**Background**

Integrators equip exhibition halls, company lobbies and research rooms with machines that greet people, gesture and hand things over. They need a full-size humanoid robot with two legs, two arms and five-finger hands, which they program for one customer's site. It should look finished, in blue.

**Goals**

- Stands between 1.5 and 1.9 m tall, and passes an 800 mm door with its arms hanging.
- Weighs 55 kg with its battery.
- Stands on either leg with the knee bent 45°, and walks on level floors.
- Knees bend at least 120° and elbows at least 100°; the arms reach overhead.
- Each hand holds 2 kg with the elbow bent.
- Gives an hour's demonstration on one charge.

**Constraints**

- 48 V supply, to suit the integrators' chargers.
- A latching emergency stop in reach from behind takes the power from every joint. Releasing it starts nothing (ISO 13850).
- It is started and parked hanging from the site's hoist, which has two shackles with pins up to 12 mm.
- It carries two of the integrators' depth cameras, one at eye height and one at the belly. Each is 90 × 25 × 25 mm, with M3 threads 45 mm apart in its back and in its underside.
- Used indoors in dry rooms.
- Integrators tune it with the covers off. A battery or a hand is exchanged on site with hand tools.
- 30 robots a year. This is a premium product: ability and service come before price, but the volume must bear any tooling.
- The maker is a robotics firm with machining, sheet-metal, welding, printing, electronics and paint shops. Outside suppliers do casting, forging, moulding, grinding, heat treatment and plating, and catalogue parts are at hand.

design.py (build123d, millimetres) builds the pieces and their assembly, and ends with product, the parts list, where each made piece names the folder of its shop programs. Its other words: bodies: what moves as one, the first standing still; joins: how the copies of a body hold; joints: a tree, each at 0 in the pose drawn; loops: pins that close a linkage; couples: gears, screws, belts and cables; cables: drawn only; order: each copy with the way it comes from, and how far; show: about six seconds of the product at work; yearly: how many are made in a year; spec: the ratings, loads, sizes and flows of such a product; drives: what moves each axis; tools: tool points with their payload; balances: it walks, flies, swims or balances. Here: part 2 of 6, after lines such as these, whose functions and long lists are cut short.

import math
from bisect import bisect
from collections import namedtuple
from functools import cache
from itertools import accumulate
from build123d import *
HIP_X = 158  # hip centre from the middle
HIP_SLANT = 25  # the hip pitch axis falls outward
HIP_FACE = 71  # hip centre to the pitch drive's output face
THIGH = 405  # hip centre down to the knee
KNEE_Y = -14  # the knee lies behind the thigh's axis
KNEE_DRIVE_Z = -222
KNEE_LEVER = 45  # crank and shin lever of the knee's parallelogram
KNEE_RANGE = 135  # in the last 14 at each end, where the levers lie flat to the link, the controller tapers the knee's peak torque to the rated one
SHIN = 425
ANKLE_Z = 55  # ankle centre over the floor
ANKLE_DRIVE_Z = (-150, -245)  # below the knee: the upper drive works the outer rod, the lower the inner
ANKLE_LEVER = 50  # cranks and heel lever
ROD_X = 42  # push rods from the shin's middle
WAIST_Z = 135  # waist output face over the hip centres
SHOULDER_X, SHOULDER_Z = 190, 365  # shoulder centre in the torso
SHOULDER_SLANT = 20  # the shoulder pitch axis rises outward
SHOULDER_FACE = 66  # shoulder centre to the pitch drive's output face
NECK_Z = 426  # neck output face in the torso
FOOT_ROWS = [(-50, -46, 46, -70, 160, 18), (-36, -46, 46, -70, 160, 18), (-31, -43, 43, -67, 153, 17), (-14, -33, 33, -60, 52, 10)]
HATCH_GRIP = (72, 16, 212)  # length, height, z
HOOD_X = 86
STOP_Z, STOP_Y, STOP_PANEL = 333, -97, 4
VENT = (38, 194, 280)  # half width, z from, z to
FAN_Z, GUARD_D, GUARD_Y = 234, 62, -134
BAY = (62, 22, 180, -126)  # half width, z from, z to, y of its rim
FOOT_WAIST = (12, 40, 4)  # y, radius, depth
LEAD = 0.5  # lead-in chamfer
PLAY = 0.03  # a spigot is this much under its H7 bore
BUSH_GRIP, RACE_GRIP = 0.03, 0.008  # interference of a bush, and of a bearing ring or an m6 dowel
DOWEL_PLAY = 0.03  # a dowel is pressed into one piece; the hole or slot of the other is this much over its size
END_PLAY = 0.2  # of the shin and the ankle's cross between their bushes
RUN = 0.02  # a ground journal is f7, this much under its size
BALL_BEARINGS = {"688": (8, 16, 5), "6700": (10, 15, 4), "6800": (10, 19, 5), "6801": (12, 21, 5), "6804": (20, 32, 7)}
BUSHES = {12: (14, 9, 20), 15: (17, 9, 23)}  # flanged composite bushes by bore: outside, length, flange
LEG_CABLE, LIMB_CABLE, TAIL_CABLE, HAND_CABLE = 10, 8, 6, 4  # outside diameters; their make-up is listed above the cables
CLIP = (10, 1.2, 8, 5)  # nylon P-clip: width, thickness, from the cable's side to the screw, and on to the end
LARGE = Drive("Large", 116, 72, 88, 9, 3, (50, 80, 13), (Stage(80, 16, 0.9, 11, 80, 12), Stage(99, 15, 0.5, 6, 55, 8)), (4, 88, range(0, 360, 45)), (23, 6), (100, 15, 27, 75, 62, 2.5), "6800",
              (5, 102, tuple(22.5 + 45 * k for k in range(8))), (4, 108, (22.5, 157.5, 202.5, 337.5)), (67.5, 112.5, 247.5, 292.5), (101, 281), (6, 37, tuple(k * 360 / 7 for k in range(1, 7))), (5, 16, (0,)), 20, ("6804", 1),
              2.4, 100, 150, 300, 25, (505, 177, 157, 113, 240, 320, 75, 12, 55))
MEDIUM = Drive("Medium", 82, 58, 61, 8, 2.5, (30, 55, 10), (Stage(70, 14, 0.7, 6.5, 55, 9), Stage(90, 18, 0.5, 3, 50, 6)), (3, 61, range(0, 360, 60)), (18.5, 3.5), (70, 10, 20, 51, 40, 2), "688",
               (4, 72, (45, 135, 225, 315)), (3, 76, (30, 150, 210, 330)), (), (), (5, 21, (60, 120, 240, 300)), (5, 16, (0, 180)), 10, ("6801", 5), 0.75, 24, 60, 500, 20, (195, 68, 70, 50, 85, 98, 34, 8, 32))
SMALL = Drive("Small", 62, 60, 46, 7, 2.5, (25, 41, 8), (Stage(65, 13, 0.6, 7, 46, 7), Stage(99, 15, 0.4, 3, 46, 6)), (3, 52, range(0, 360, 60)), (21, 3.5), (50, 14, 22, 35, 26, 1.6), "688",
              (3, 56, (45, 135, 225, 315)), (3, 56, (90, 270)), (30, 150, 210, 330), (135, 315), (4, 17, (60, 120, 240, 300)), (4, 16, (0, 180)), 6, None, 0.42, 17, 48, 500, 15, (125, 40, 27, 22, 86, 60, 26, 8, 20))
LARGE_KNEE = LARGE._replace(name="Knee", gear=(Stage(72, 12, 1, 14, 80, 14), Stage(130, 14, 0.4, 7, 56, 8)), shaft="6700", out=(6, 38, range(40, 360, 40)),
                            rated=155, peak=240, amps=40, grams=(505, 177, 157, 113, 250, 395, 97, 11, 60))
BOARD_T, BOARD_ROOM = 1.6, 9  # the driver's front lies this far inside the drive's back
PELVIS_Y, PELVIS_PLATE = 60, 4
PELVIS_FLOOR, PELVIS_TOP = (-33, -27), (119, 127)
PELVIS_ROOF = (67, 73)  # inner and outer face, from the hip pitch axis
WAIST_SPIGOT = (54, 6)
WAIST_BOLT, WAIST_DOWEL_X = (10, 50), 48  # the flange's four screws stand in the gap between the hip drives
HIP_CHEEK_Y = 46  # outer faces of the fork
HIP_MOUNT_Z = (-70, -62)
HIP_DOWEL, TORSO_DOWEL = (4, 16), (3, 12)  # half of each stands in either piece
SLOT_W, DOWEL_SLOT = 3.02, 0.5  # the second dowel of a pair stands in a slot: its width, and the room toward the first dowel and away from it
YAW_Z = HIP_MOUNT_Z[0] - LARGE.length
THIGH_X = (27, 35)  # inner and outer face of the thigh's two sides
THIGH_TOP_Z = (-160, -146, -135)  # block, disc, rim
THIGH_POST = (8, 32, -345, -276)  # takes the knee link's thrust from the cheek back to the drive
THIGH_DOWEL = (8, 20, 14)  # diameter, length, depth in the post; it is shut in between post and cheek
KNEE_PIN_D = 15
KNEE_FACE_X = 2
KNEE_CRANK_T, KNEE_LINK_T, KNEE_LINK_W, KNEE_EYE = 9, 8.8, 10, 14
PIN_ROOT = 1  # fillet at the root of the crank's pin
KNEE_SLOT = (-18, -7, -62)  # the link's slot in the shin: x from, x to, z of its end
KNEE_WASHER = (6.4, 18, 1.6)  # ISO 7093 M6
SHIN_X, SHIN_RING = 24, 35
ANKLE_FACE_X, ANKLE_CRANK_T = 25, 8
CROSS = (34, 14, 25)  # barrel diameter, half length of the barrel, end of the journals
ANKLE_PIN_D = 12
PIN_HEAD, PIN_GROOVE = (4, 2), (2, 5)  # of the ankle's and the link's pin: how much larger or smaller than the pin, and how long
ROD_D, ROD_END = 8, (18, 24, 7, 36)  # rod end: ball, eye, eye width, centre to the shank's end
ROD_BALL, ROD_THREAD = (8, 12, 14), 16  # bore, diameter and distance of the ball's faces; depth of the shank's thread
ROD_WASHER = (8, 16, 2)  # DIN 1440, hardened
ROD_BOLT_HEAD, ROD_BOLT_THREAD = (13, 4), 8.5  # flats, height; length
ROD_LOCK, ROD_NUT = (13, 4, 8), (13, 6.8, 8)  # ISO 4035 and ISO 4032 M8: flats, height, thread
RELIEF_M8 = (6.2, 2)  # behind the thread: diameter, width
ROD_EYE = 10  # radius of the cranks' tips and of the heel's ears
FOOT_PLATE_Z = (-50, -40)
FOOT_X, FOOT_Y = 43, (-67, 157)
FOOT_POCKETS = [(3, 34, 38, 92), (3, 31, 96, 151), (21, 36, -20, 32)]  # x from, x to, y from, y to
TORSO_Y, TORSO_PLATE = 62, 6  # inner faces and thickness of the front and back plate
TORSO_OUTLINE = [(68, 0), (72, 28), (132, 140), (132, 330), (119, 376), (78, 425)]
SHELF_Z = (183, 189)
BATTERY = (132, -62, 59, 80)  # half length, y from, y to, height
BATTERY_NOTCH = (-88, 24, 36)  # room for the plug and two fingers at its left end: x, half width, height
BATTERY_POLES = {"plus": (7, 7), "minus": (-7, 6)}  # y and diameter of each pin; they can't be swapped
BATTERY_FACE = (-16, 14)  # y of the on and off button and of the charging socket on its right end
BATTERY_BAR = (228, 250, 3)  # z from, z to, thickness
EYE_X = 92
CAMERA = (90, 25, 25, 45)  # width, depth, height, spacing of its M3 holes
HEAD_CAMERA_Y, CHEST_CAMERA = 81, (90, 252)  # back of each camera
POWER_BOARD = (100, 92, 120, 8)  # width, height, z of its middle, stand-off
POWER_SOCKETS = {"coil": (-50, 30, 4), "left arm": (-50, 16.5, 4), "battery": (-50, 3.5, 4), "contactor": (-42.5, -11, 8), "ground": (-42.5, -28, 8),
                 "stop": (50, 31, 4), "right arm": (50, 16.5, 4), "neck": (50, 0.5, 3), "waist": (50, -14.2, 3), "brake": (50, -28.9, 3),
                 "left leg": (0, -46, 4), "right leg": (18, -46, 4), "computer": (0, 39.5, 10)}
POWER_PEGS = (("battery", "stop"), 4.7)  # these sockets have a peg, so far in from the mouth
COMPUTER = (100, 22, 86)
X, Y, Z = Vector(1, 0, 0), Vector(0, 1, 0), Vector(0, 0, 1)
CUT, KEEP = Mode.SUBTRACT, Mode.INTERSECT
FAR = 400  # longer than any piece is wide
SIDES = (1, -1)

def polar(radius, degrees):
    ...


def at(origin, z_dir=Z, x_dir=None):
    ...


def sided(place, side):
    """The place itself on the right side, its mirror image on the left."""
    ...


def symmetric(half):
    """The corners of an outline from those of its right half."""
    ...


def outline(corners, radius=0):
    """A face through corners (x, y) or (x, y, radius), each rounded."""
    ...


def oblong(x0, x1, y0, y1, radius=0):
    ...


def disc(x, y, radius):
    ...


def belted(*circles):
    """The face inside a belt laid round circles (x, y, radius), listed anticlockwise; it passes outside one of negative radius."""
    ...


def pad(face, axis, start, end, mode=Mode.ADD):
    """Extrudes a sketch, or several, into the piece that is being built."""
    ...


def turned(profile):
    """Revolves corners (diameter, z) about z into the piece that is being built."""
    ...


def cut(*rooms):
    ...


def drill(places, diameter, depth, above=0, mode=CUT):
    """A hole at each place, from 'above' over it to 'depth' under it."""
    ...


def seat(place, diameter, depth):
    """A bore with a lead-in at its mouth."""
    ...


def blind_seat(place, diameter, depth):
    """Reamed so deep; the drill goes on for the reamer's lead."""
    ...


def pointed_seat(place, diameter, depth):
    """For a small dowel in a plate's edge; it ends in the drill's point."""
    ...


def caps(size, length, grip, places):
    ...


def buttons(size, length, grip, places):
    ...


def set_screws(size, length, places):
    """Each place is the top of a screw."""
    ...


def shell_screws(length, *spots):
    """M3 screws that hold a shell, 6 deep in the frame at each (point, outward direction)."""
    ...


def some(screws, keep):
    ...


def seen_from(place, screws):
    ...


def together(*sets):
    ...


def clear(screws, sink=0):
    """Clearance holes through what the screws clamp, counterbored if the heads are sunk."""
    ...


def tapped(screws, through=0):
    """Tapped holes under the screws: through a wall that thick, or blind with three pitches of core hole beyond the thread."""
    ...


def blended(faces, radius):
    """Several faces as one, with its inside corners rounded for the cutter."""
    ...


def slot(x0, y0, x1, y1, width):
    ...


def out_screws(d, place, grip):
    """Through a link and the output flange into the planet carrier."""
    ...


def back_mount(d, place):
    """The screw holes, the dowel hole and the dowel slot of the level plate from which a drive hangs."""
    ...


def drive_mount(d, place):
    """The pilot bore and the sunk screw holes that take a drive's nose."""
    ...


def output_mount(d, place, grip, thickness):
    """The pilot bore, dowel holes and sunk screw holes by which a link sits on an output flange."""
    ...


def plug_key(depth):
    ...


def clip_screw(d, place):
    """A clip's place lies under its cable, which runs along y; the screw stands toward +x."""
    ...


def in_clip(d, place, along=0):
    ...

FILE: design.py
def cable_clip(d):
    width, t, reach, end = CLIP
    r, tip, lock = d / 2 + t, d / 2 + reach + end, clip_screw(d, Pos())
    with BuildPart() as part:
        pad([disc(0, r, r), oblong(0, tip, 0, lock.grip)], Y, -width / 2, width / 2)
        pad([disc(0, r, d / 2), oblong(0, tip, t, t + 0.2)], Y, -width / 2, width / 2, CUT)
        pad(oblong(-FAR, tip, -width / 2, width / 2, 0.4 * width), Z, 0, FAR, KEEP)
        drill(lock.places, 4.4, lock.grip)
    return part.part


def make_cable_clip_8():
    return cable_clip(LIMB_CABLE)


def make_cable_clip_10():
    return cable_clip(LEG_CABLE)


@cache
def ring(bore, outside, height):
    with BuildPart() as part:
        turned([(bore, 0), (outside, 0), (outside, height), (bore, height)])
    return part.part


def bearing_ring(number, outer):
    bore, od, width = BALL_BEARINGS[number]
    race = bore + (od - bore) * 0.32
    return ring(race + 0.2, od, width) if outer else ring(bore, race, width)


@cache
def dowel(diameter, length):
    end = min(diameter, length) / 10
    with BuildPart() as part:
        turned([(0, 0), (diameter - 2 * end, 0), (diameter, end), (diameter, length - end), (diameter - 2 * end, length), (0, length)])
    return part.part


@cache
def bush(bore):
    """Its flange stands on z = 0, its barrel goes down. The bore is the one that it has when it is pressed in."""
    od, length, collar = BUSHES[bore]
    with BuildPart() as part:
        turned([(bore + 0.04, 0), (bore + 2.04, 1), (collar, 1), (collar, 0), (od + BUSH_GRIP, 0), (od + BUSH_GRIP, 1 - length), (bore + 0.04, 1 - length)])
    return part.part


@cache
def hexagon(flats, height, bore, stud=0):
    """A nut or a stand-off on z = 0; a stud goes down from it."""
    with BuildPart() as part:
        pad(outline([polar(flats / math.sqrt(3), 60 * k) for k in range(6)]), Z, 0, height)
        if stud:
            pad(disc(0, 0, bore / 2), Z, -stud, 0)
        pad(disc(0, 0, bore / 2), Z, max(height - 7, 1) if stud else 0, height, CUT)
    return part.part


def make_rod_end_eye():
    """The ball's axis is x, the shank goes down."""
    ball, eye, width, reach = ROD_END
    with BuildPart() as part:
        turned([(0, -10), (width - 0.4, -10), (12, -18), (12, -reach), (ROD_D, -reach), (ROD_D, ROD_THREAD - reach), (0, ROD_THREAD - reach)])
        pad(outline([polar(ROD_LOCK[0] / math.sqrt(3), 60 * k + 30) for k in range(6)]) - disc(0, 0, ROD_D / 2), Z, -reach, 5 - reach)
        pad(disc(0, 0, eye / 2), X, -width / 2, width / 2)
        Sphere(ball / 2 + 0.03, mode=CUT)
    return part.part


def make_rod_end_ball():
    ball, (bore, face, width) = ROD_END[0], ROD_BALL
    with BuildPart() as part:
        Sphere(ball / 2, rotation=(0, 90, 0))
        pad(disc(0, 0, face / 2), X, -width / 2, width / 2)
        pad(disc(0, 0, ball), X, -width / 2, width / 2, KEEP)
        pad(disc(0, 0, bore / 2 + 0.01), X, -ball, ball, CUT)
    return part.part


def make_lifting_eye():
    with BuildPart() as part:
        turned([(0, -13), (5, -13), (6, -12.5), (6, 0), (17, 0), (17, 3), (5, 7), (0, 7)])
        with Locations(Pos(0, 0, 17) * Rot(90, 0, 0)):
            Torus(11, 3)
    return part.part


# ================================================================ pelvis
HIP_AXIS = Vector(polar(1, -HIP_SLANT)[0], 0, polar(1, -HIP_SLANT)[1])
HIP_UP = Vector(-HIP_AXIS.Z, 0, HIP_AXIS.X)
HIP_PITCH = at(X * HIP_X - HIP_AXIS * HIP_FACE, HIP_AXIS, -Y)
WAIST_OUTPUT = at((0, 0, WAIST_Z), -Z, Y)


def flank(inward, up, y=0):
    """A point of the pelvis, measured from the hip centre along and across the pitch axis."""
    return X * HIP_X - HIP_AXIS * inward + HIP_UP * up + Y * y


def pelvis_outline(wall, roof, floor, top, radius):
    low = flank(wall, (floor + HIP_AXIS.Z * wall) / HIP_UP.Z)
    high = flank((roof * HIP_UP.Z - top) / HIP_AXIS.Z, roof)
    return outline(symmetric([(p.X, p.Z) for p in (low, flank(wall, roof), high)]), radius)


def both(point, direction):
    """A spot on the right, and its mirror image."""
    p, n = Vector(point), Vector(direction)
    return [(p, n), (Vector(-p.X, p.Y, p.Z), Vector(-n.X, n.Y, n.Z))]


PELVIS_SPOTS = [(s * p.X, p.Z) for s in SIDES for p in (flank(HIP_FACE + 5, -52), flank(HIP_FACE + 5, 52), Vector(42, 0, sum(PELVIS_TOP) / 2))]
PELVIS_PLATE_SCREWS = caps(4, 12, PELVIS_PLATE, [at((x, s * (PELVIS_Y + PELVIS_PLATE), z), Y * s) for s in SIDES for x, z in PELVIS_SPOTS])
PELVIS_FLOOR_SCREWS = shell_screws(8, *(spot for s in SIDES for spot in both((42, s * 42, PELVIS_FLOOR[0]), -Z)))
PELVIS_ROOF_SCREWS = shell_screws(12, *(spot for s in SIDES for spot in both(flank(120, PELVIS_ROOF[1], s * 44), HIP_UP)))
WAIST_SCREWS = caps(6, 16, PELVIS_TOP[1] - PELVIS_TOP[0], [at((s * WAIST_BOLT[0], t * WAIST_BOLT[1], PELVIS_TOP[0]), -Z) for s in SIDES for t in SIDES])
WAIST_FLANGE_T = WAIST_Z - PELVIS_TOP[1]
INERTIAL = at((0, PELVIS_Y + PELVIS_PLATE, 96), Y, X)
INERTIAL_SCREWS = caps(3, 6, 2, [INERTIAL * Pos(x, 0, 2) for x in (-19, 19)])

# Each leg's loom ends in a plug, which meets the feed in a socket on the rear plate
LEG_PLUG = (17, 18, 2.5)  # width, length, thickness of the socket's flange
LEG_SOCKET = at(flank(90, 12, -PELVIS_Y - PELVIS_PLATE), -Y, HIP_AXIS)  # its mouth; y points the way of the plug
LEG_SOCKET_SCREWS = buttons(3, 6, LEG_PLUG[2], [LEG_SOCKET * Pos(s * (LEG_PLUG[0] / 2 + 4.5), -10, LEG_PLUG[2]) for s in SIDES])
LEG_CLIP = LEG_SOCKET * Pos(0, 29, 0) * Rot(0, 0, 180)

def make_pelvis_frame():
    with BuildPart() as part:
        pad(pelvis_outline(HIP_FACE + 1, PELVIS_ROOF[1], PELVIS_FLOOR[0], PELVIS_TOP[1], 4), Y, -PELVIS_Y, PELVIS_Y)
        pad(pelvis_outline(HIP_FACE + LARGE.shoulder, PELVIS_ROOF[0], PELVIS_FLOOR[1], PELVIS_TOP[0], 8.5), Y, -PELVIS_Y, PELVIS_Y, CUT)
        for side in SIDES:
            place = sided(HIP_PITCH, side)
            drive_mount(LARGE, place)
        for x, diameter in ((0, WAIST_SPIGOT[0]), (WAIST_DOWEL_X, LARGE.dowel[0])):
            seat(Pos(x, 0, PELVIS_TOP[1]), diameter, WAIST_SCREWS.grip)
        clear(WAIST_SCREWS)
        pad(disc(0, 0, 28), Z, *PELVIS_FLOOR, CUT)
        pad([disc(p.position.X, p.position.Y, 6) for p in WAIST_SCREWS.places], Z, *PELVIS_FLOOR, CUT)  # a driver reaches the waist screws through the floor
        tapped(PELVIS_PLATE_SCREWS)
        tapped(PELVIS_FLOOR_SCREWS, through=6)
        tapped(PELVIS_ROOF_SCREWS, through=6)
    return part.part


def make_pelvis_plate():
    """The front plate; turned round, it is the rear one."""
    with BuildPart() as part:
        pad(pelvis_outline(HIP_FACE + 1, PELVIS_ROOF[1] - 4, PELVIS_FLOOR[0] + 4, PELVIS_TOP[1], 8), Y, PELVIS_Y, PELVIS_Y + PELVIS_PLATE)
        pad(outline(symmetric([(48, 4), (62, 78)]), 10), Y, PELVIS_Y, PELVIS_Y + PELVIS_PLATE, CUT)  # the hip drives' plugs stand in this window
        for screws in (LEG_SOCKET_SCREWS, clip_screw(LEG_CABLE, LEG_CLIP)):
            tapped(screws._replace(places=[Rot(0, 0, 180) * sided(p, s) for p in screws.places for s in SIDES]), through=PELVIS_PLATE)
        clear(some(PELVIS_PLATE_SCREWS, lambda p: p.Y > 0))
        tapped(INERTIAL_SCREWS, through=PELVIS_PLATE)
    return part.part


def waist_flange_profile():
    t, spigot, end = WAIST_FLANGE_T, WAIST_SPIGOT[0] - PLAY, WAIST_FLANGE_T + WAIST_SPIGOT[1]
    return [(0, -3), (LARGE.pilot, -3), (LARGE.pilot, -LEAD), (LARGE.pilot + 2 * LEAD, 0), (LARGE.od - 2, 0), (LARGE.od, -1), (LARGE.od, -t), (spigot, -t), (spigot, LEAD - end), (spigot - 2 * LEAD, -end), (0, -end)]


def make_waist_flange():
    """It stays on the drive: with its four screws out, the torso lifts off the pelvis."""
    face = Pos(0, 0, WAIST_Z)
    with BuildPart() as part:
        turned(waist_flange_profile())
        clear(seen_from(face, out_screws(LARGE, WAIST_OUTPUT, WAIST_FLANGE_T)), WAIST_SPIGOT[1])
        seat(Pos(0, LARGE.out[1] / 2, 0), LARGE.dowel[0] + DOWEL_PLAY, 20)
        seat(at((WAIST_DOWEL_X, 0, -WAIST_FLANGE_T), -Z), LARGE.dowel[0] + DOWEL_PLAY, WAIST_FLANGE_T)
        tapped(seen_from(face, WAIST_SCREWS), through=WAIST_FLANGE_T)
    return part.part


def make_leg_socket():
    (width, length, flange), middle = LEG_PLUG, in_clip(LEG_CABLE, Pos()).Z
    with BuildPart() as part:
        pad(oblong(-width / 2 - 1, width / 2 + 1, 0, 2 * middle, 1), Y, -length - 2, 0)
        pad(slot(-width / 2 - 4.5, -10, width / 2 + 4.5, -10, 7), Z, 0, flange)
        pad(plug_key(-middle), Y, -8, 0, CUT)
        clear(seen_from(LEG_SOCKET, LEG_SOCKET_SCREWS))
    return part.part


def make_leg_plug():
    (width, length, _), middle = LEG_PLUG, in_clip(LEG_CABLE, Pos()).Z
    with BuildPart() as part:
        pad(oblong(-width / 2, width / 2, 0.2, 2 * middle - 0.2, 3), Y, 0, length)
        pad(plug_key(-middle), Y, -8, 0)
    return part.part


def make_inertial_unit():
    with BuildPart() as part:
        pad(oblong(-23, 23, -8, 8, 4), Z, 0, 2)
        pad(oblong(-14, 14, -14, 14, 2), Z, 0, 12)
        clear(seen_from(INERTIAL, INERTIAL_SCREWS))
    return part.part


# ================================================================ hips and shoulders: a bracket on the pitch drive cradles the roll drive
def bracket_output(face):
    return at((-face, 0, 0), X, Y)


def bracket(d, face, half, tip, grip):
    """The pitch axis is x, the roll axis y."""
    ring_r, front = d.od / 2 + 2, d.length / 2
    shape = belted((0, 0, ring_r), (4 - face, half - 4, 4), (4 - face, 4 - half, 4))
    with BuildPart() as part:
        pad(shape, Y, front - d.shoulder, front - 1)
        pad((shape & oblong(-face, -tip, -ring_r, ring_r)).faces()[0] - disc(0, 0, ring_r - 1), Y, -half + 4 * (d is LARGE), front - d.shoulder)
        drive_mount(d, at((0, front, 0), Y, X))
        output_mount(d, bracket_output(face), grip, face - ring_r + 8)
    return part.part


def make_hip_bracket():
    return bracket(LARGE, HIP_FACE, 38, 44, 6)


def make_shoulder_bracket():
    return bracket(MEDIUM, SHOULDER_FACE, 22, 33, 6)


HIP_ROLL_OUTPUT = at((0, LARGE.length / 2, 0), Y, Z)
HIP_YAW = at((0, 0, YAW_Z), -Z, X)
HIP_CHEEK_SCREWS = caps(5, 16, 3, [at((x, s * (HIP_CHEEK_Y - 5), HIP_MOUNT_Z[1] - 3), -Z) for s in SIDES for x in (-28, 0, 28)])
HIP_DOWELS = {s: [at((x, s * (HIP_CHEEK_Y - 5), HIP_MOUNT_Z[1]), -Z) for x in (-14, 14)] for s in SIDES}  # where each leaves its cheek
HIP_COLLAR_SCREWS = shell_screws(8, *(((*polar(LARGE.od / 2 + 1, a), sum(HIP_MOUNT_Z) / 2), (*polar(1, a), 0)) for a in (35, 145, 215, 325)))
HIP_CROWN_SCREWS = shell_screws(25, *(((0, s * (HIP_CHEEK_Y - 4.5), 34), Z) for s in SIDES))


def hip_cheek_outline():
    return (belted((0, 0, 34), (-34, HIP_MOUNT_Z[1], 2), (34, HIP_MOUNT_Z[1], 2)) & oblong(-60, 60, HIP_MOUNT_Z[1], 60)).faces()[0]


def hip_cheek_holes(sign):
    for screws in (HIP_CHEEK_SCREWS, HIP_CROWN_SCREWS):
        tapped(some(screws, lambda p: p.Y * sign > 0))
    for spot in HIP_DOWELS[sign]:
        pointed_seat(spot, HIP_DOWEL[0], HIP_DOWEL[1] / 2)


def make_hip_drive_cheek():
    with BuildPart() as part:
        pad(hip_cheek_outline(), Y, LARGE.length / 2, HIP_CHEEK_Y)
        output_mount(LARGE, HIP_ROLL_OUTPUT, 4, HIP_CHEEK_Y - LARGE.length / 2)
        pad(slot(-14, -35, 14, -35, 12), Y, 0, HIP_CHEEK_Y, CUT)
        hip_cheek_holes(1)
    return part.part


def bearing_seat(place, number, thickness):
    """A seat for a ball bearing, with a lip that touches its outer ring only."""
    _, od, width = BALL_BEARINGS[number]
    seat(place, od - RACE_GRIP, width)
    drill([place], od - 3, thickness)


HIP_BEARING = at((0, -LARGE.length / 2 - LARGE.stub[1], 0), Y, X)


def make_hip_bearing_cheek():
    with BuildPart() as part:
        pad(hip_cheek_outline(), Y, -HIP_CHEEK_Y, HIP_BEARING.position.Y)
        bearing_seat(HIP_BEARING, LARGE.stub[0], 10)
        pad(slot(-14, -32, 14, -32, 16), Y, -HIP_CHEEK_Y, 0, CUT)
        hip_cheek_holes(-1)
    return part.part


def make_yaw_mount():
    with BuildPart() as part:
        pad(disc(0, 0, LARGE.od / 2 + 1), Z, *HIP_MOUNT_Z)
        pad(oblong(-34, 34, -24, 24, 12), Z, *HIP_MOUNT_Z, CUT)
        clear(HIP_CHEEK_SCREWS, 5)
        for spot in HIP_DOWELS[1] + HIP_DOWELS[-1]:
            seat(spot * Rot(180, 0, 0), HIP_DOWEL[0] + DOWEL_PLAY, HIP_DOWEL[1] / 2)
        back_mount(LARGE, HIP_YAW)
        tapped(HIP_COLLAR_SCREWS)
    return part.part


# ================================================================ thigh and knee
KNEE = (KNEE_Y, -THIGH)
KNEE_DRIVE = at((KNEE_FACE_X, 0, KNEE_DRIVE_Z), -X, Z)
KNEE_SPAN = math.hypot(KNEE_Y, THIGH + KNEE_DRIVE_Z)  # the link's length
# The levers stand square to the link at half the knee's range; this is their angle behind straight down, with the leg straight.
KNEE_LEVER_ANGLE = 90 - KNEE_RANGE / 2 + math.degrees(math.atan2(-KNEE_Y, THIGH + KNEE_DRIVE_Z))
SHIN_LEVER = polar(KNEE_LEVER, -90 - KNEE_LEVER_ANGLE)
KNEE_LINK_X = KNEE_FACE_X - KNEE_CRANK_T - 1  # the link's face toward the crank
KNEE_CRANK_OUTPUT = at((KNEE_FACE_X, 0, 0), -X, -Z)
THIGH_OUTPUT = at((0, 0, YAW_Z), -Z, X)
THIGH_TOP_SCREWS = caps(6, 20, 8, [at((s * THIGH_X[1], y, THIGH_TOP_Z[0] + 7), X * s) for s in SIDES for y in (-32, 32)])
THIGH_POST_AT = at((-THIGH_X[0], sum(THIGH_POST[:2]) / 2, sum(THIGH_POST[2:]) / 2), -X, Z)  # the dowel in the post's end
THIGH_POST_SCREWS = caps(6, 16, 8, [THIGH_POST_AT * Pos(s * 22, 0, 8) for s in SIDES])
THIGH_SHELL_SCREWS = shell_screws(20, *(spot for y, z in ((-22, -292), (40, -300)) for spot in both((THIGH_X[1], y, z), X)), *(spot for y in (-21, 21) for spot in both((THIGH_X[1], y, -153), X)))
THIGH_CLIP = at((THIGH_X[1], 54, -273), X, (0, -1, 0.15))
KNEE_CAP_SCREWS = shell_screws(20, *(spot for a in (45, 225) for spot in both((THIGH_X[1], KNEE_Y + polar(22, a)[0], polar(22, a)[1] - THIGH), X)))


def make_thigh_top():
    block, plate, rim = THIGH_TOP_Z
    with BuildPart() as part:
        pad(disc(0, 0, LARGE.od / 2 - 1), Z, plate, rim)
        pad(disc(0, 0, LARGE.od / 2 - 4), Z, YAW_Z, rim, CUT)
        pad(oblong(-THIGH_X[0], THIGH_X[0], -40, 40, 3), Z, block, plate)
        output_mount(LARGE, THIGH_OUTPUT, 6, YAW_Z - block)
        tapped(THIGH_TOP_SCREWS)
    return part.part


def thigh_side(sign, radius):
    """What the outer frame (1) and the inner cheek (-1) have in common."""
    top, mine = THIGH_TOP_Z[1], lambda p: p.X * sign > 0
    pad(belted((36, top - 4, 4), (-36, top - 4, 4), (0, KNEE_DRIVE_Z, radius), (-54, -310, -24), (*KNEE, 28), (34, -330, 6), (0, KNEE_DRIVE_Z, radius)), X, sign * THIGH_X[0], sign * THIGH_X[1])
    pad(slot(-6, -312, -10, -358, 22), X, -FAR, FAR, CUT)
    seat(at((sign * THIGH_X[0], *KNEE), -X * sign), BUSHES[KNEE_PIN_D][0], 8)
    clear(some(THIGH_TOP_SCREWS, mine))
    tapped(some(THIGH_SHELL_SCREWS, mine), through=8)
    tapped(some(KNEE_CAP_SCREWS, mine), through=8)


@cache
def make_right_thigh_frame():
    ring_r = LARGE.od / 2 + 7
    with BuildPart() as part:
        collar = (disc(0, KNEE_DRIVE_Z, ring_r) & oblong(-FAR, FAR, -FAR, THIGH_TOP_Z[0] - 1)).faces()[0]
        pad(blended([collar, oblong(*THIGH_POST[:3], KNEE_DRIVE_Z, 4)], 8.5), X, KNEE_FACE_X + 1, THIGH_X[0])
        pad(oblong(*THIGH_POST, 4), X, -THIGH_X[0], KNEE_FACE_X + 1)
        thigh_side(1, ring_r)
        pad(oblong(THIGH_POST[0] + 5, THIGH_POST[1] - 5, THIGH_POST[2] + 6, THIGH_POST[3] - 12, 6.6), X, -7, FAR, CUT)  # the post is hollow
        tapped(clip_screw(LIMB_CABLE, THIGH_CLIP))
        tapped(THIGH_POST_SCREWS)
        blind_seat(THIGH_POST_AT, THIGH_DOWEL[0], THIGH_DOWEL[2])
        pad(disc(0, KNEE_DRIVE_Z, LARGE.od / 2 + 1), X, KNEE_FACE_X + LARGE.shoulder, FAR, CUT)
        drive_mount(LARGE, KNEE_DRIVE)
    return part.part


@cache
def make_right_thigh_cheek():
    with BuildPart() as part:
        thigh_side(-1, LARGE.od / 2 + 7)
        pad(disc(0, KNEE_DRIVE_Z, 52), X, -FAR, 0, CUT)
        clear(THIGH_POST_SCREWS)
        blind_seat(THIGH_POST_AT * Rot(180, 0, 0), THIGH_DOWEL[0], THIGH_DOWEL[1] - THIGH_DOWEL[2])
    return part.part


def end_screw(place):
    """Holds a large washer on the end of a pin."""
    return buttons(6, 12, KNEE_WASHER[2], [place * Pos(0, 0, KNEE_WASHER[2])])


CRANK_PIN_END = at((KNEE_LINK_X - KNEE_LINK_T - END_PLAY, 0, -KNEE_LEVER), -X)


def knee_crank(root_radius, pin_d):
    root, r = KNEE_FACE_X - KNEE_CRANK_T, pin_d / 2
    pin = outline([(CRANK_PIN_END.position.X, 0), (CRANK_PIN_END.position.X, r), (root, r, root_radius), (root, r + 2), (KNEE_FACE_X, r + 2), (KNEE_FACE_X, 0)])
    with BuildPart() as part:
        pad(belted((0, 0, 27), (0, -KNEE_LEVER, KNEE_EYE)), X, root, KNEE_FACE_X)
        output_mount(LARGE_KNEE, KNEE_CRANK_OUTPUT, KNEE_CRANK_T - 6, KNEE_CRANK_T)
        add(Solid.revolve(pin, 360, Axis.X).moved(Pos(0, 0, -KNEE_LEVER)))
        tapped(end_screw(CRANK_PIN_END))
    return part.part


def make_knee_crank():
    """About the drive's axis, the arm pointing down; the left one is the same piece turned round.

    Crank and pin are one piece of steel. Toward the ends of the range the drive puts up to 9 kN on the link: 155 MPa at the pin's root, 310 with its notch.
    """
    return knee_crank(PIN_ROOT, KNEE_PIN_D - RUN)


def make_knee_link():
    """Of steel: it buckles at 35 kN."""
    with BuildPart() as part:
        pad(blended([disc(0, 0, KNEE_EYE), oblong(-KNEE_LINK_W / 2, KNEE_LINK_W / 2, -KNEE_SPAN, 0), disc(0, -KNEE_SPAN, KNEE_EYE)], 8), X, KNEE_LINK_X - KNEE_LINK_T, KNEE_LINK_X)
        for z in (0, -KNEE_SPAN):
            seat(at((KNEE_LINK_X, 0, z), X), BUSHES[KNEE_PIN_D][0], KNEE_LINK_T)
    return part.part


KNEE_PIN_END = THIGH_X[1] + END_PLAY / 2
KNEE_PIN_SCREW = end_screw(at((0, 0, -KNEE_PIN_END), -Z))
KNEE_LOCK = set_screws(5, 10, [at((2, (KNEE_PIN_D - RUN) / 2 + 10, 0), Y)])  # makes the pin turn with the shin


def knee_pin_profile():
    d, head = KNEE_PIN_D - RUN, KNEE_PIN_D + 4
    return [(0, KNEE_PIN_END + 3), (head - 1, KNEE_PIN_END + 3), (head, KNEE_PIN_END + 2.5), (head, KNEE_PIN_END), (d, KNEE_PIN_END), (d, 1 - KNEE_PIN_END), (KNEE_PIN_D - 1, -KNEE_PIN_END), (0, -KNEE_PIN_END)]


def make_knee_pin():
    with BuildPart() as part:
        turned(knee_pin_profile())
        tapped(KNEE_PIN_SCREW)
    return part.part


# ================================================================ shin, ankle and foot
# Both pins slide through the shin up to their heads, and a set screw in a groove makes each turn with it: diameter, the groove's x, the middle (y, z).
SHIN_PINS = {"Link pin": (KNEE_PIN_D, 14, SHIN_LEVER), "Ankle pin": (ANKLE_PIN_D, -19.5, (0, -SHIN))}
ANKLE_DRIVES = [at((s * ANKLE_FACE_X, 0, z), X * s, Y) for s, z in zip(SIDES, ANKLE_DRIVE_Z)]
ANKLE_CRANK_OUTPUT = at((ANKLE_FACE_X, 0, 0), X, Y)
SHIN_UPPER_SCREWS = shell_screws(25, *both((SHIN_X, 6, -92), X), *both((SHIN_X, 10, sum(ANKLE_DRIVE_Z) / 2), X))
SHIN_LOWER_SCREWS = shell_screws(20, *both((SHIN_X, 2, -330), X))
SHIN_FRONT = 19
SHIN_CLIP = at((-13, SHIN_FRONT, -88), Y, X)
ROD_SEAT_X = ROD_X - ROD_BALL[2] / 2 - ROD_WASHER[2]  # outer face of the cranks and of the heel's ears
ROD_GRIP = ROD_BALL[2] + ROD_WASHER[2] + ANKLE_CRANK_T  # a ball, its seat, and the crank or ear
LUG_Y, CROSS_HALF = (CROSS[1] + 1, CROSS[2]), CROSS[1] - END_PLAY / 2
FOOT_SCREWS = caps(5, 16, 5, [at((x * s, y, FOOT_PLATE_Z[1] - 5), -Z) for s in SIDES for x, y in ((11, sum(LUG_Y) / 2), (11, -sum(LUG_Y) / 2), (24, -ANKLE_LEVER))])
FOOT_COVER_SCREWS = shell_screws(8, *(spot for y in (-30, 110) for spot in both((FOOT_X, y, sum(FOOT_PLATE_Z) / 2), X)))


def pin_lock(name):
    d, x, (y, z) = SHIN_PINS[name]
    return set_screws(4, 8, [at((x, y - (d - PIN_GROOVE[0]) / 2 - 8, z), -Y)])


def shin_pin_profile(name):
    """Its head lies on the shin's inner flank."""
    (size, x, _), (wider, high), (less, long) = SHIN_PINS[name], PIN_HEAD, PIN_GROOVE
    d, groove = size - RUN, size - less
    return [(0, SHIN_X + high), (size + wider - 1, SHIN_X + high), (size + wider, SHIN_X + high - LEAD), (size + wider, SHIN_X), (d, SHIN_X), (d, long / 2 - x), (groove, long / 2 - x), (groove, -long / 2 - x), (d, -long / 2 - x),
            (d, 1 - SHIN_X), (size - 1, -SHIN_X), (0, -SHIN_X)]


def shin_pin(name):
    with BuildPart() as part:
        turned(shin_pin_profile(name))
    return part.part


@cache
def make_right_shin_frame():
    (upper, lower), boss = ANKLE_DRIVE_Z, THIGH_X[0] - 1 - END_PLAY / 2
    head = belted((0, 0, SHIN_FRONT), (*SHIN_LEVER, KNEE_EYE), (-40, -77, -24), (-8, -110, 7), (SHIN_FRONT - 7, -110, 7))
    with BuildPart() as part:
        pad(blended([head, oblong(-15, SHIN_FRONT, lower, -100), disc(0, upper, SHIN_RING), disc(0, lower, SHIN_RING), belted((0, lower, 19), (0, -SHIN, 14))], 10), X, -SHIN_X, SHIN_X)
        pad(disc(0, 0, BUSHES[KNEE_PIN_D][2] / 2), X, -boss, boss)  # bears on the flanges of the knee's bushes
        for sign, z, place in zip(SIDES, ANKLE_DRIVE_Z, ANKLE_DRIVES):
            pad(oblong(-50, 50, z - 40, z + 40), X, -sign * 12, -sign * FAR, CUT)  # the drive's back lies free
            pad(disc(0, z, SMALL.od / 2 + 1), X, sign * (ANKLE_FACE_X - SMALL.shoulder), -sign * FAR, CUT)
            drive_mount(SMALL, place)
        seat(at((boss, 0, 0), X), KNEE_PIN_D, 2 * boss)
        drill(KNEE_LOCK.places, KNEE_LOCK.size, KNEE_LOCK.length + 2, above=5)
        for name, (size, _, middle) in SHIN_PINS.items():
            seat(at((-SHIN_X, *middle), -X), size, 2 * SHIN_X)
            drill((lock := pin_lock(name)).places, lock.size, lock.length + 1, above=3)
        pad(oblong(*KNEE_SLOT[:2], KNEE_SLOT[2], 40, 5.4), Y, -FAR, FAR, CUT)
        pad(oblong(-LUG_Y[0], LUG_Y[0], -SHIN - 30, 40 - SHIN, 12), Y, -FAR, FAR, CUT)  # the ankle's fork
        pad(outline(symmetric([(10, -372), (16, -340), (16, -298)]), 7), Y, -FAR, 8, CUT)
        pad(oblong(-12, 12, -104, -72, 7), Y, -FAR, 8, CUT)
        tapped(clip_screw(LIMB_CABLE, SHIN_CLIP), through=SHIN_FRONT - 8)
        tapped(some(SHIN_UPPER_SCREWS, lambda p: p.Z > upper), through=12)
        tapped(some(SHIN_UPPER_SCREWS, lambda p: p.Z < upper))
        tapped(SHIN_LOWER_SCREWS, through=8)
    return part.part


def make_ankle_crank():
    """About the drive's axis, the arm pointing back."""
    with BuildPart() as part:
        pad(belted((0, 0, 16), (-ANKLE_LEVER, 0, ROD_EYE)), X, ANKLE_FACE_X, ROD_SEAT_X)
        output_mount(SMALL, ANKLE_CRANK_OUTPUT, 4, ANKLE_CRANK_T)
        seat(at((ROD_SEAT_X, -ANKLE_LEVER, 0), X), ROD_BALL[0], ANKLE_CRANK_T)
    return part.part


def rod_profile(k):
    """Between the two eyes of rod k, from the upper ball's centre down; M8 at both ends."""
    top, low = 11 - ROD_END[3], ROD_END[3] - 11 - SHIN - ANKLE_DRIVE_Z[k]
    core, width = RELIEF_M8
    end = [(0, 0), (core, 0), (ROD_D, 0.9), (ROD_D, 17), (core, 17), (core, 17 + width), (ROD_D, 17 + width)]
    return [*((d, top - z) for d, z in end), *((d, low + z) for d, z in reversed(end))]


def push_rod(k):
    with BuildPart() as part:
        turned(rod_profile(k))
    return part.part


def rod_bolt_profile():
    """The face under its head lies on z = 0."""
    (flats, high), (core, width), size = ROD_BOLT_HEAD, RELIEF_M8, ROD_BALL[0]
    corners, start = flats + 2, -ROD_GRIP - width
    return [(0, high), (flats, high), (corners, high - LEAD), (corners, 0), (size - RUN, 0), (size - RUN, -ROD_GRIP), (core, -ROD_GRIP), (core, start), (size, start), (size, start + 0.9 - ROD_BOLT_THREAD), (core, start - ROD_BOLT_THREAD), (0, start - ROD_BOLT_THREAD)]


def make_rod_bolt():
    """A fitted bolt: its ground shank goes through ball, hardened seat and reamed hole, and its thread lies beyond them all

    Its nut is drawn to 14 kN, which holds 2.1 kN by friction. The drive's peak gives 1.56 kN at the end of the crank's range, toe-off 0.85.
    At that peak the clamped stack stays shut: the shank bends by 60 MPa, and the seat presses the aluminium by 65 to 140.
    """
    flats, high = ROD_BOLT_HEAD
    with BuildPart() as part:
        turned(rod_bolt_profile())
        pad(disc(0, 0, flats) - outline([polar(flats / math.sqrt(3), 60 * k) for k in range(6)]), Z, 0, high, CUT)
    return part.part


def cross_profile():
    barrel, half, end, d = CROSS[0], CROSS_HALF, CROSS[2], ANKLE_PIN_D - RUN
    side = [(0, end), (ANKLE_PIN_D - 2 * LEAD, end), (d, end - LEAD), (d, half), (barrel - 2, half), (barrel, half - 1)]
    return [*side, *((d, -z) for d, z in reversed(side))]


def make_ankle_cross():
    """The roll journals lie along z, the seats of the pitch pin's two bushes along x."""
    with BuildPart() as part:
        turned(cross_profile())
        pad(oblong(-CROSS_HALF, CROSS_HALF, -FAR, FAR), Z, -FAR, FAR, KEEP)
        for s in SIDES:
            seat(at((s * CROSS_HALF, 0, 0), X * s), BUSHES[ANKLE_PIN_D][0], CROSS_HALF)
    return part.part


def lug_outline():
    return (belted((0, 0, 12), (-16, FOOT_PLATE_Z[1] + 12, 2), (-16, -60, 2), (16, -60, 2), (16, FOOT_PLATE_Z[1] + 12, 2)) & oblong(-40, 40, FOOT_PLATE_Z[1], 40)).faces()[0]


def make_ankle_lug():
    with BuildPart() as part:
        pad(lug_outline(), Y, *LUG_Y)
        seat(at((0, LUG_Y[0], 0), -Y), BUSHES[ANKLE_PIN_D][0], LUG_Y[1] - LUG_Y[0])
        tapped(some(FOOT_SCREWS, lambda p: p.Y > 0))
    return part.part

def make_heel_block():
    floor, half, rear, r = FOOT_PLATE_Z[1], ROD_SEAT_X, -ANKLE_LEVER, ROD_EYE
    side = [(-LUG_Y[0], floor), (-LUG_Y[0], 14), (-LUG_Y[1], 14), (-LUG_Y[1], -18, 5.5), (rear + r, -18, 5.5), (rear + r, r, r - 0.1), (rear - r, r, r - 0.1), (rear - r, -14, 8), (rear - 13, -22, 4), (rear - 13, floor)]
    with BuildPart() as part:
        pad(outline(side), X, -half, half)
        pad(oblong(-FAR, FAR, -18, 40) - blended([oblong(-FAR, FAR, floor, -18), belted((0, 0, 12), (0, -24, 15))], 5.5), Y, -LUG_Y[1] - 8, 0, CUT)  # leaves the rear lug standing
        seat(at((0, -LUG_Y[0], 0), Y), BUSHES[ANKLE_PIN_D][0], LUG_Y[1] - LUG_Y[0])
        tapped(some(FOOT_SCREWS, lambda p: p.Y < 0))
        pad(oblong(ANKLE_CRANK_T - half, half - ANKLE_CRANK_T, -14.5, 40, 5.5), Y, -FAR, -LUG_Y[1] - 8, CUT)  # leaves an ear for each rod, with room for the nuts between them
        for s in SIDES:
            seat(at((s * half, rear, 0), X * s), ROD_BALL[0], ANKLE_CRANK_T)
    return part.part


def foot_waist(inward=0):
    """The hollows between heel and forefoot."""
    y, radius, depth = FOOT_WAIST
    return [disc(s * (FOOT_ROWS[0][2] - depth + radius), y, radius + inward) for s in SIDES]


def make_foot_plate():
    with BuildPart() as part:
        pad(oblong(-FOOT_X, FOOT_X, *FOOT_Y, 15) - foot_waist(FOOT_ROWS[0][2] - FOOT_X), Z, *FOOT_PLATE_Z)
        pad([oblong(s * x0, s * x1, y0, y1, 6.6) for s in SIDES for x0, x1, y0, y1 in FOOT_POCKETS], Z, FOOT_PLATE_Z[0] + 3, 0, CUT)
        clear(FOOT_SCREWS, 5)
        tapped(FOOT_COVER_SCREWS)
    return part.part


def make_sole():
    with BuildPart() as part:
        pad(oblong(*FOOT_ROWS[0][1:]) - foot_waist(), Z, -ANKLE_Z, FOOT_PLATE_Z[0])
        drill(FOOT_SCREWS.places, 10, 0, above=20)  # the ankle's screws come out through these
    return part.part


# ================================================================ torso frame
SHOULDER_AXIS = Vector(polar(1, SHOULDER_SLANT)[0], 0, polar(1, SHOULDER_SLANT)[1])
SHOULDER_PITCH = at(Vector(SHOULDER_X, 0, SHOULDER_Z) - SHOULDER_AXIS * SHOULDER_FACE, SHOULDER_AXIS, -Y)
WAIST_DRIVE = at((0, 0, 0), -Z, X)
NECK_DRIVE = at((0, 0, NECK_Z), Z, -Y)
TOP_Z, TOP_LEDGE = (NECK_Z - SMALL.shoulder, NECK_Z - 1), (18, 5)  # the ledges that take the plates' screws: width, height
PLATE_Y, EDGE_X = TORSO_Y + TORSO_PLATE, TORSO_OUTLINE[2][0]
TORSO_MID = TORSO_Y + TORSO_PLATE / 2
SHOULDER_SPOTS = [(SHOULDER_PITCH * Pos(0, v, -(MEDIUM.shoulder + 1) / 2)).position for v in (-31, 4, -23, 12)]  # two screws, two dowels


def plate_screws(spots, size=4):
    """Through the front and the back plate into the edges of what lies between them."""
    return caps(size, 4 * size, TORSO_PLATE, [at((x * s, PLATE_Y * t, z), Y * t) for t in SIDES for x, z in spots for s in SIDES])


def plate_dowels(spots, sign=1):
    """Where the dowels leave the edges of what lies between the plates, toward the front plate (1) or the back plate (-1)."""
    return [at((x, TORSO_Y * sign, z), Y * sign) for x, z in spots]


def dowel_pairs(sign):
    """Each pair locates one piece on a plate: the first dowel in a round hole, the second in a slot that points to it.

    Every cross piece has a pair in the front plate. The back plate has one pair in all, in the floor and the top, and the other pieces meet it with screws only.
    """
    return [FLOOR_DOWELS[:2], SHELF_DOWELS, TOP_DOWELS[:2], *SHOULDER_DOWELS.values()] if sign > 0 else [[FLOOR_DOWELS[2], TOP_DOWELS[2]]]


def dowel_slots(sign):
    """The middles of both ends of each slot, on the plate's inner face."""
    lines = [(second.position, (second.position - first.position).normalized() * DOWEL_SLOT) for first, second in dowel_pairs(sign)]
    return [(middle - along, middle + along) for middle, along in lines]


def dowel_seats(places):
    for place in places:
        pointed_seat(place, TORSO_DOWEL[0], TORSO_DOWEL[1] / 2)


def edge_screws(*spots):
    """Shell screws in the edges of both plates; spots: a corner of their outline, and how far on toward the next."""
    corners = [Vector(x, 0, z) for x, z in TORSO_OUTLINE]
    edges = [b - a for a, b in zip(corners, corners[1:])]
    return shell_screws(12, *(spot for t in SIDES for k, part in spots for spot in both(corners[k] + edges[k] * part + Y * (TORSO_MID * t), Y.cross(edges[k]))))


FLOOR_SCREWS = plate_screws([(36, (LARGE.shoulder + 1) / 2), (56, (LARGE.shoulder + 1) / 2)])
SHELF_SCREWS = plate_screws([(84, sum(SHELF_Z) / 2), (116, sum(SHELF_Z) / 2)], 3)
SHOULDER_SCREWS = plate_screws([(p.X, p.Z) for p in SHOULDER_SPOTS[:2]])
TOP_SCREWS = plate_screws([(24, TOP_Z[0]), (64, TOP_Z[0])])
FLOOR_DOWELS, TOP_DOWELS = (plate_dowels(symmetric([spot])) + plate_dowels([spot], -1) for spot in ((46, (LARGE.shoulder + 1) / 2), (44, TOP_Z[0])))
SHELF_DOWELS = plate_dowels(symmetric([(100, sum(SHELF_Z) / 2)]))
SHOULDER_DOWELS = {s: plate_dowels([(s * p.X, p.Z) for p in SHOULDER_SPOTS[2:]]) for s in SIDES}
LOWER_SHELL_SCREWS = edge_screws((1, 0.2), (1, 0.8))
UPPER_SHELL_SCREWS = edge_screws((2, 0.06), (3, 0.33))
HATCH_TOP_SCREWS = shell_screws(12, *(spot for t in SIDES for spot in both((EDGE_X, TORSO_MID * t, 284), X)))
HATCH_FOOT_SCREWS = shell_screws(12, *(spot for t in SIDES for spot in both((EDGE_X, 44 * t, sum(SHELF_Z) / 2), X)))
BAR_SCREWS = buttons(3, 10, BATTERY_BAR[2], [at((s * (EDGE_X + BATTERY_BAR[2]), TORSO_MID * t, sum(BATTERY_BAR[:2]) / 2), X * s) for s in SIDES for t in SIDES])
PACK_SCREWS = buttons(4, 10, BATTERY_BAR[2], [at((s * (EDGE_X + BATTERY_BAR[2]), 44 * t, sum(BATTERY_BAR[:2]) / 2), X * s) for s in SIDES for t in SIDES])
BATTERY_SOCKETS = {pole: at((BATTERY_NOTCH[0] - 14, y, SHELF_Z[1] + BATTERY_NOTCH[2]), -Z) for pole, (y, _) in BATTERY_POLES.items()}
HOOD_SCREWS = buttons(4, 40, 34, [at((s * (HOOD_X - 13), -PLATE_Y - 34, 398), -Y) for s in SIDES])
GUARD_SCREWS = shell_screws(8, *both((VENT[0] + 8, -115, FAN_Z), -Y))
BAY_SCREWS = shell_screws(10, *(spot for z in (BAY[1] + 9, BAY[2] - 8) for spot in both((BAY[0] - 9, -PLATE_Y, z), -Y)))
COLLAR_SCREWS = shell_screws(12, *both((48, 0, TOP_Z[1]), Z))
STOP = at((0, STOP_Y, STOP_Z), -Y, X)
STOP_POSTS = [at((s * 44, -PLATE_Y, STOP_Z), -Y) for s in SIDES]
STOP_SCREWS = buttons(4, 10, STOP_PANEL, [p * Pos(0, 0, -STOP_Y - PLATE_Y) for p in STOP_POSTS])
POWER = at((0, -PLATE_Y - POWER_BOARD[3], POWER_BOARD[2]), -Y, X)
POWER_HOLES = [(s * (POWER_BOARD[0] / 2 - 5), t * (POWER_BOARD[1] / 2 - 5)) for s in SIDES for t in SIDES]
POWER_SCREWS = buttons(3, 6, BOARD_T, [POWER * Pos(x, y, BOARD_T) for x, y in POWER_HOLES])
COMPUTER_AT = at((0, -PLATE_Y, FAN_Z + 2), -Y, X)
COMPUTER_SCREWS = caps(3, 6, 2, [COMPUTER_AT * Pos(s * (COMPUTER[0] / 2 + 5), t * 30, 2) for s in SIDES for t in SIDES])
FAN = at((0, -PLATE_Y - COMPUTER[1], FAN_Z), -Y, X)
FAN_SCREWS = buttons(3, 20, 15, [FAN * Pos(25 * s, 25 * t, 15) for s in SIDES for t in SIDES])
CONTACTOR, CONVERTER = at((-56, TORSO_Y, 142), -Y, X), at((50, TORSO_Y, 142), -Y, X)
CONTACTOR_SCREWS = caps(4, 10, 4, [CONTACTOR * Pos(s * 27, 0, 4) for s in SIDES])
CONVERTER_SCREWS = caps(4, 10, 4, [CONVERTER * Pos(s * 40, 0, 4) for s in SIDES])
RESISTOR = at((36, TORSO_Y, 94), -Y, X)
RESISTOR_SCREWS = buttons(3, 8, 2.5, [RESISTOR * Pos(s * 19.85, s * 10.7, 2.5) for s in SIDES])
FUSE = at((-102, TORSO_Y, 152), -Y, X)
FUSE_SCREWS = caps(4, 10, 4, [FUSE * Pos(0, s * 23, 4) for s in SIDES])
CHEST_CAMERA_AT = at((0, CHEST_CAMERA[0], CHEST_CAMERA[1]), Y, X)
CHEST_CAMERA_SCREWS = buttons(3, 35, CHEST_CAMERA[0] - TORSO_Y, [at((s * CAMERA[3] / 2, TORSO_Y, CHEST_CAMERA[1]), -Y) for s in SIDES])


def torso_plate(sign, windows):
    """What the front (1) and the back plate (-1) have in common; windows: outlines of the right half, cut on both sides."""
    mine = lambda p: p.Y * sign > 0
    pad(outline(symmetric(TORSO_OUTLINE), 3), Y, sign * TORSO_Y, sign * PLATE_Y)
    middle = [symmetric(corners) for corners in windows if len(corners) == 2]
    pairs = [[(s * x, z) for x, z in corners] for corners in windows if len(corners) > 2 for s in SIDES]
    pad([outline(corners, 8) for corners in middle + pairs], Y, -FAR, FAR, CUT)
    clear(some(together(FLOOR_SCREWS, SHOULDER_SCREWS, TOP_SCREWS), mine))
    clear(some(SHELF_SCREWS, mine))
    for (first, _), (a, b) in zip(dowel_pairs(sign), dowel_slots(sign)):
        seat(first * Rot(180, 0, 0), TORSO_DOWEL[0], TORSO_PLATE)
        mouth, bore = (slot(a.X, a.Z, b.X, b.Z, SLOT_W + 2 * lead) for lead in (LEAD, 0))
        pad(bore, Y, sign * TORSO_Y, sign * PLATE_Y, CUT)
        cut(Solid.make_loft([face.outer_wire().moved(Pos(Y * sign * y) * Plane.XZ.location) for face, y in ((mouth, TORSO_Y), (bore, TORSO_Y + LEAD))], ruled=True))
    tapped(some(together(LOWER_SHELL_SCREWS, UPPER_SHELL_SCREWS, HATCH_TOP_SCREWS), mine))
    tapped(some(BAR_SCREWS, mine))


def make_torso_front():
    with BuildPart() as part:
        torso_plate(1, [[(46, 20), (72, 74)], [(38, 202), (114, 202), (114, 286), (38, 286)], [(24, 198), (24, 238)], [(8, 302), (112, 302), (100, 360), (66, 404), (8, 404)]])
        tapped(together(CONTACTOR_SCREWS, CONVERTER_SCREWS, FUSE_SCREWS), through=TORSO_PLATE)
        pad(outline([(-78, 86), (0, 86), (0, 112), (-91, 112)], 8), Y, -FAR, FAR, CUT)
        tapped(RESISTOR_SCREWS, through=TORSO_PLATE)
        clear(CHEST_CAMERA_SCREWS._replace(grip=TORSO_PLATE))
    return part.part


def make_torso_back():
    with BuildPart() as part:
        torso_plate(-1, [[(36, 20), (36, 84)], [(34, 100), (34, 176)], [(60, 80), (83, 80), (116, 146), (116, 168), (60, 168)], [(68, 202), (114, 202), (114, 286), (68, 286)], [(40, 206), (40, 280)], [(32, 300), (32, 404)], [(56, 302), (112, 302), (100, 360), (80, 384), (56, 384)]])
        for screws in (HOOD_SCREWS, BAY_SCREWS, COMPUTER_SCREWS):
            tapped(screws, through=TORSO_PLATE)
        drill(STOP_POSTS, 4, TORSO_PLATE)
        drill([POWER * Pos(x, y, -POWER_BOARD[3]) for x, y in POWER_HOLES], 3, TORSO_PLATE)
    return part.part


def make_torso_floor():
    with BuildPart() as part:
        pad(oblong(-66, 66, -TORSO_Y, TORSO_Y, 3), Z, 1, LARGE.shoulder)
        drive_mount(LARGE, WAIST_DRIVE)
        tapped(FLOOR_SCREWS)
        dowel_seats(FLOOR_DOWELS)
    return part.part


def make_battery_shelf():
    with BuildPart() as part:
        pad(oblong(-EDGE_X, EDGE_X, -TORSO_Y, TORSO_Y, 3), Z, *SHELF_Z)
        pad([oblong(x - 37, x + 37, -47, 47, 10) for x in (-81, 0, 81)], Z, *SHELF_Z, CUT)
        tapped(SHELF_SCREWS)
        dowel_seats(SHELF_DOWELS)
        tapped(HATCH_FOOT_SCREWS)
    return part.part


def make_shoulder_plate():
    """About the shoulder pitch drive; it is the same on both sides, so both edges have dowel holes, and those that come to the back stay empty."""
    with BuildPart() as part:
        pad(oblong(-TORSO_Y, TORSO_Y, -37, 36, 3), Z, -MEDIUM.shoulder, -1)
        drive_mount(MEDIUM, Pos())
        tapped(seen_from(SHOULDER_PITCH, some(SHOULDER_SCREWS, lambda p: p.X > 0)))
        dowel_seats([SHOULDER_PITCH.inverse() * place for s in SIDES for place in plate_dowels([(p.X, p.Z) for p in SHOULDER_SPOTS[2:]], s)])
    return part.part


def make_torso_top():
    half = [(76, -TORSO_Y, 3), (76, -34, 10), (EYE_X + 11, -14, 8), (EYE_X + 11, 14, 8), (76, 34, 10), (76, TORSO_Y, 3)]
    with BuildPart() as part:
        pad(outline(symmetric(half)), Z, *TOP_Z)
        pad([oblong(-73, 73, s * (TORSO_Y - TOP_LEDGE[0]), s * TORSO_Y) for s in SIDES], Z, TOP_Z[0] - TOP_LEDGE[1], TOP_Z[0])
        drive_mount(SMALL, NECK_DRIVE)
        pad([slot(s * 54, t * 18, s * 54, t * 36, 20) for s in SIDES for t in SIDES] + [slot(-10, -44, 10, -44, 12)], Z, 0, NECK_Z, CUT)  # cable ways
        pad([disc(s * EYE_X, 0, 3) for s in SIDES], Z, *TOP_Z, CUT)  # M6
        tapped(TOP_SCREWS)
        dowel_seats(TOP_DOWELS)
        tapped(COLLAR_SCREWS, through=6)
    return part.part


def make_battery_bar():
    with BuildPart() as part:
        pad(oblong(-PLATE_Y - 1, PLATE_Y + 1, *BATTERY_BAR[:2], 4), X, EDGE_X, EDGE_X + BATTERY_BAR[2])
        for screws in (BAR_SCREWS, PACK_SCREWS):
            clear(some(screws, lambda p: p.X > 0))
    return part.part


def make_stop_panel():
    with BuildPart() as part:
        pad(outline(symmetric([(20, -24), (51, -8), (51, 30)]), 5), Z, -STOP_PANEL, 0)
        pad(disc(0, 0, 22.3 / 2), Z, -STOP_PANEL, 0, CUT)  # IEC 60947-5-1 hole D22
        clear(seen_from(STOP, STOP_SCREWS))
    return part.part


def make_power_board():
    with BuildPart() as part:
        pad(oblong(-POWER_BOARD[0] / 2, POWER_BOARD[0] / 2, -POWER_BOARD[1] / 2, POWER_BOARD[1] / 2), Z, 0, BOARD_T)
        pad([disc(x, y, 1.6) for x, y in POWER_HOLES], Z, 0, BOARD_T, CUT)
        pad([disc(x - math.copysign(POWER_PEGS[1], x), y, 1.5) for x, y, _ in map(POWER_SOCKETS.get, POWER_PEGS[0])], Z, 0, BOARD_T, CUT)
    return part.part


# ---------------------------------------------------------------- bought units of the torso
def make_battery():
    """It is switched and charged in place, through the slot of the right hatch. Unplugged behind the left hatch, it slides out through the right one."""
    half, y0, y1, height = BATTERY
    end, wide, high = BATTERY_NOTCH
    with BuildPart() as part:
        pad(oblong(y0, y1, SHELF_Z[1], SHELF_Z[1] + height, 6), X, -half, half)
        pad(oblong(-half, end, -wide, wide), Z, SHELF_Z[1], SHELF_Z[1] + high, CUT)
        for pole, (_, pin) in BATTERY_POLES.items():
            drill([BATTERY_SOCKETS[pole]], pin, 8)
        pad([disc(y, HATCH_GRIP[2], 7) for y in BATTERY_FACE], X, half, half + 6)
        pad([disc(BATTERY_FACE[0], HATCH_GRIP[2], 6.5) - disc(BATTERY_FACE[0], HATCH_GRIP[2], 6), disc(BATTERY_FACE[1], HATCH_GRIP[2], 5.5) - disc(BATTERY_FACE[1], HATCH_GRIP[2], 1)], X, half + 1, FAR, CUT)
        tapped(PACK_SCREWS, through=9)
    return part.part


def battery_plug(pole):
    """Its origin is the socket's mouth."""
    pin = BATTERY_POLES[pole][1]
    with BuildPart() as part:
        turned([(0, -8), (pin - 1, -8), (pin, -7.5), (pin, 0), (11, 0), (11, 14), (8, 20), (0, 20)])
    return part.part


def make_computer():
    width, depth, height = COMPUTER
    with BuildPart() as part:
        pad(oblong(-width / 2 - 10, width / 2 + 10, -36, 36, 4), Z, 0, 2)
        pad(oblong(-width / 2, width / 2, -height / 2, height / 2, 3), Z, 0, depth)
        pad([oblong(x - 1.5, x + 1.5, -FAR, FAR) for x in (-42, -36, -18, -12, -6, 0, 6, 12, 18, 36, 42)], Z, depth - 8, depth, CUT)  # fins
        clear(seen_from(COMPUTER_AT, COMPUTER_SCREWS))
        tapped(seen_from(COMPUTER_AT, FAN_SCREWS), through=7)
    return part.part


def make_fan_frame():
    with BuildPart() as part:
        pad(oblong(-30, 30, -30, 30, 4) - disc(0, 0, 28.5), Z, 0, 15)
        pad([oblong(0, 29, -1.5, 1.5).moved(Rot(0, 0, a)) for a in (30, 150, 270)] + [disc(0, 0, 14)], Z, 0, 2.4)
        pad(disc(0, 0, 4), Z, 0, 10)
        pad([disc(25 * s, 25 * t, 2.15) for s in SIDES for t in SIDES], Z, 0, 15, CUT)
    return part.part


def make_fan_rotor():
    with BuildPart() as part:
        turned([(8.1, 3), (29, 3), (29, 13), (26, 14.5), (0, 14.5), (0, 10.05), (8.1, 10.05)])
        with Locations(*(Rot(0, 0, k * 360 / 7) * Pos(20, 0, 8.5) * Rot(35, 0, 0) for k in range(7))):
            Box(13, 14, 1)
    return part.part


def make_contactor():
    with BuildPart() as part:
        pad(slot(-27, 0, 27, 0, 12), Z, 0, 4)
        pad(disc(0, 0, 20), Z, 0, 46)
        pad([disc(s * 9, 0, 4) for s in SIDES], Z, 46, 54)
        clear(seen_from(CONTACTOR, CONTACTOR_SCREWS))
    return part.part


def make_main_fuse():
    with BuildPart() as part:
        pad(slot(0, -23, 0, 23, 10), Z, 0, 4)
        pad(oblong(-10, 10, -18, 18, 3), Z, 0, 22)
        clear(seen_from(FUSE, FUSE_SCREWS))
    return part.part


def make_brake_resistor():
    """The torso's front plate is its heat sink."""
    with BuildPart() as part:
        pad(oblong(-8, 8, 0, 16, 2), X, -25, 25)
        pad([oblong(s * 14.5, s * 25, s * 6, s * 14.6) for s in SIDES], Z, 0, RESISTOR_SCREWS.grip)
        pad(disc(0, 8, 1.5), X, -33, 33)
        clear(seen_from(RESISTOR, RESISTOR_SCREWS), 14)
    return part.part


def make_converter():
    with BuildPart() as part:
        pad(oblong(-46, 46, -9, 9, 5), Z, 0, 4)
        pad(oblong(-33, 33, -28, 28, 3), Z, 0, 30)
        pad([oblong(x - 2, x + 2, -FAR, FAR) for x in range(-24, 25, 8)], Z, 22, 30, CUT)
        clear(seen_from(CONVERTER, CONVERTER_SCREWS))
    return part.part


def make_depth_camera():
    """Its back lies on z = 0, with two M3 holes; two more are in its underside."""
    width, depth, height, pitch = CAMERA
    with BuildPart() as part:
        pad(oblong(-width / 2, width / 2, -height / 2, height / 2, height / 2 - 0.5), Z, 0, depth)
        pad(slot(-33, 0, 33, 0, 19), Z, depth - 0.6, depth, CUT)
        drill([Pos(s * pitch / 2, 0, 0) * Rot(180, 0, 0) for s in SIDES], 3, 8)
        drill([at((s * pitch / 2, height / 2, 14), Y) for s in SIDES], 3, 7)
    return part.part


def make_camera_window():
    with BuildPart() as part:
        pad(slot(-33, 0, 33, 0, 19), Z, CAMERA[1] - 0.6, CAMERA[1])
        pad([disc(x, 0, r) for x, r in ((-32, 4), (-17, 4.5), (4, 5.5), (31, 4.5))], Z, CAMERA[1] - 0.3, CAMERA[1], CUT)
    return part.part


def make_stop_button_body():
    with BuildPart() as part:
        turned([(18.3, 11), (27, 11), (29.5, 10), (29.5, 0), (22, 0), (22, -13), (0, -13), (0, -1), (18.3, -1)])
    return part.part


def make_stop_button_head():
    with BuildPart() as part:
        pad(disc(0, 0, 20), Z, 20, 39)
        fillet(part.edges().group_by(Axis.Z)[-1], 9.5)
        fillet(part.edges().group_by(Axis.Z)[0], 1.5)
        pad(disc(0, 0, 9.02), Z, 10.2, 36)
        with BuildSketch(Plane.XY.offset(39)):  # arrows that show the way to turn
            for a in (0, 120, 240):
                SlotArc(CenterArc((0, 0), 7.6, a, 60), 1.4)
                with Locations(Pos(*polar(7.6, a)) * Rot(0, 0, a + 30)):
                    RegularPolygon(2.8, 3)
        extrude(amount=-0.7, mode=CUT)
    return part.part


def make_stop_button_nut():
    with BuildPart() as part:
        pad(disc(0, 0, 14.5), Z, -8, -2)
        pad([disc(0, 0, 11), *(disc(*polar(14.5, a), 1.45) for a in range(0, 360, 30))], Z, -8, -2, CUT)
    return part.part
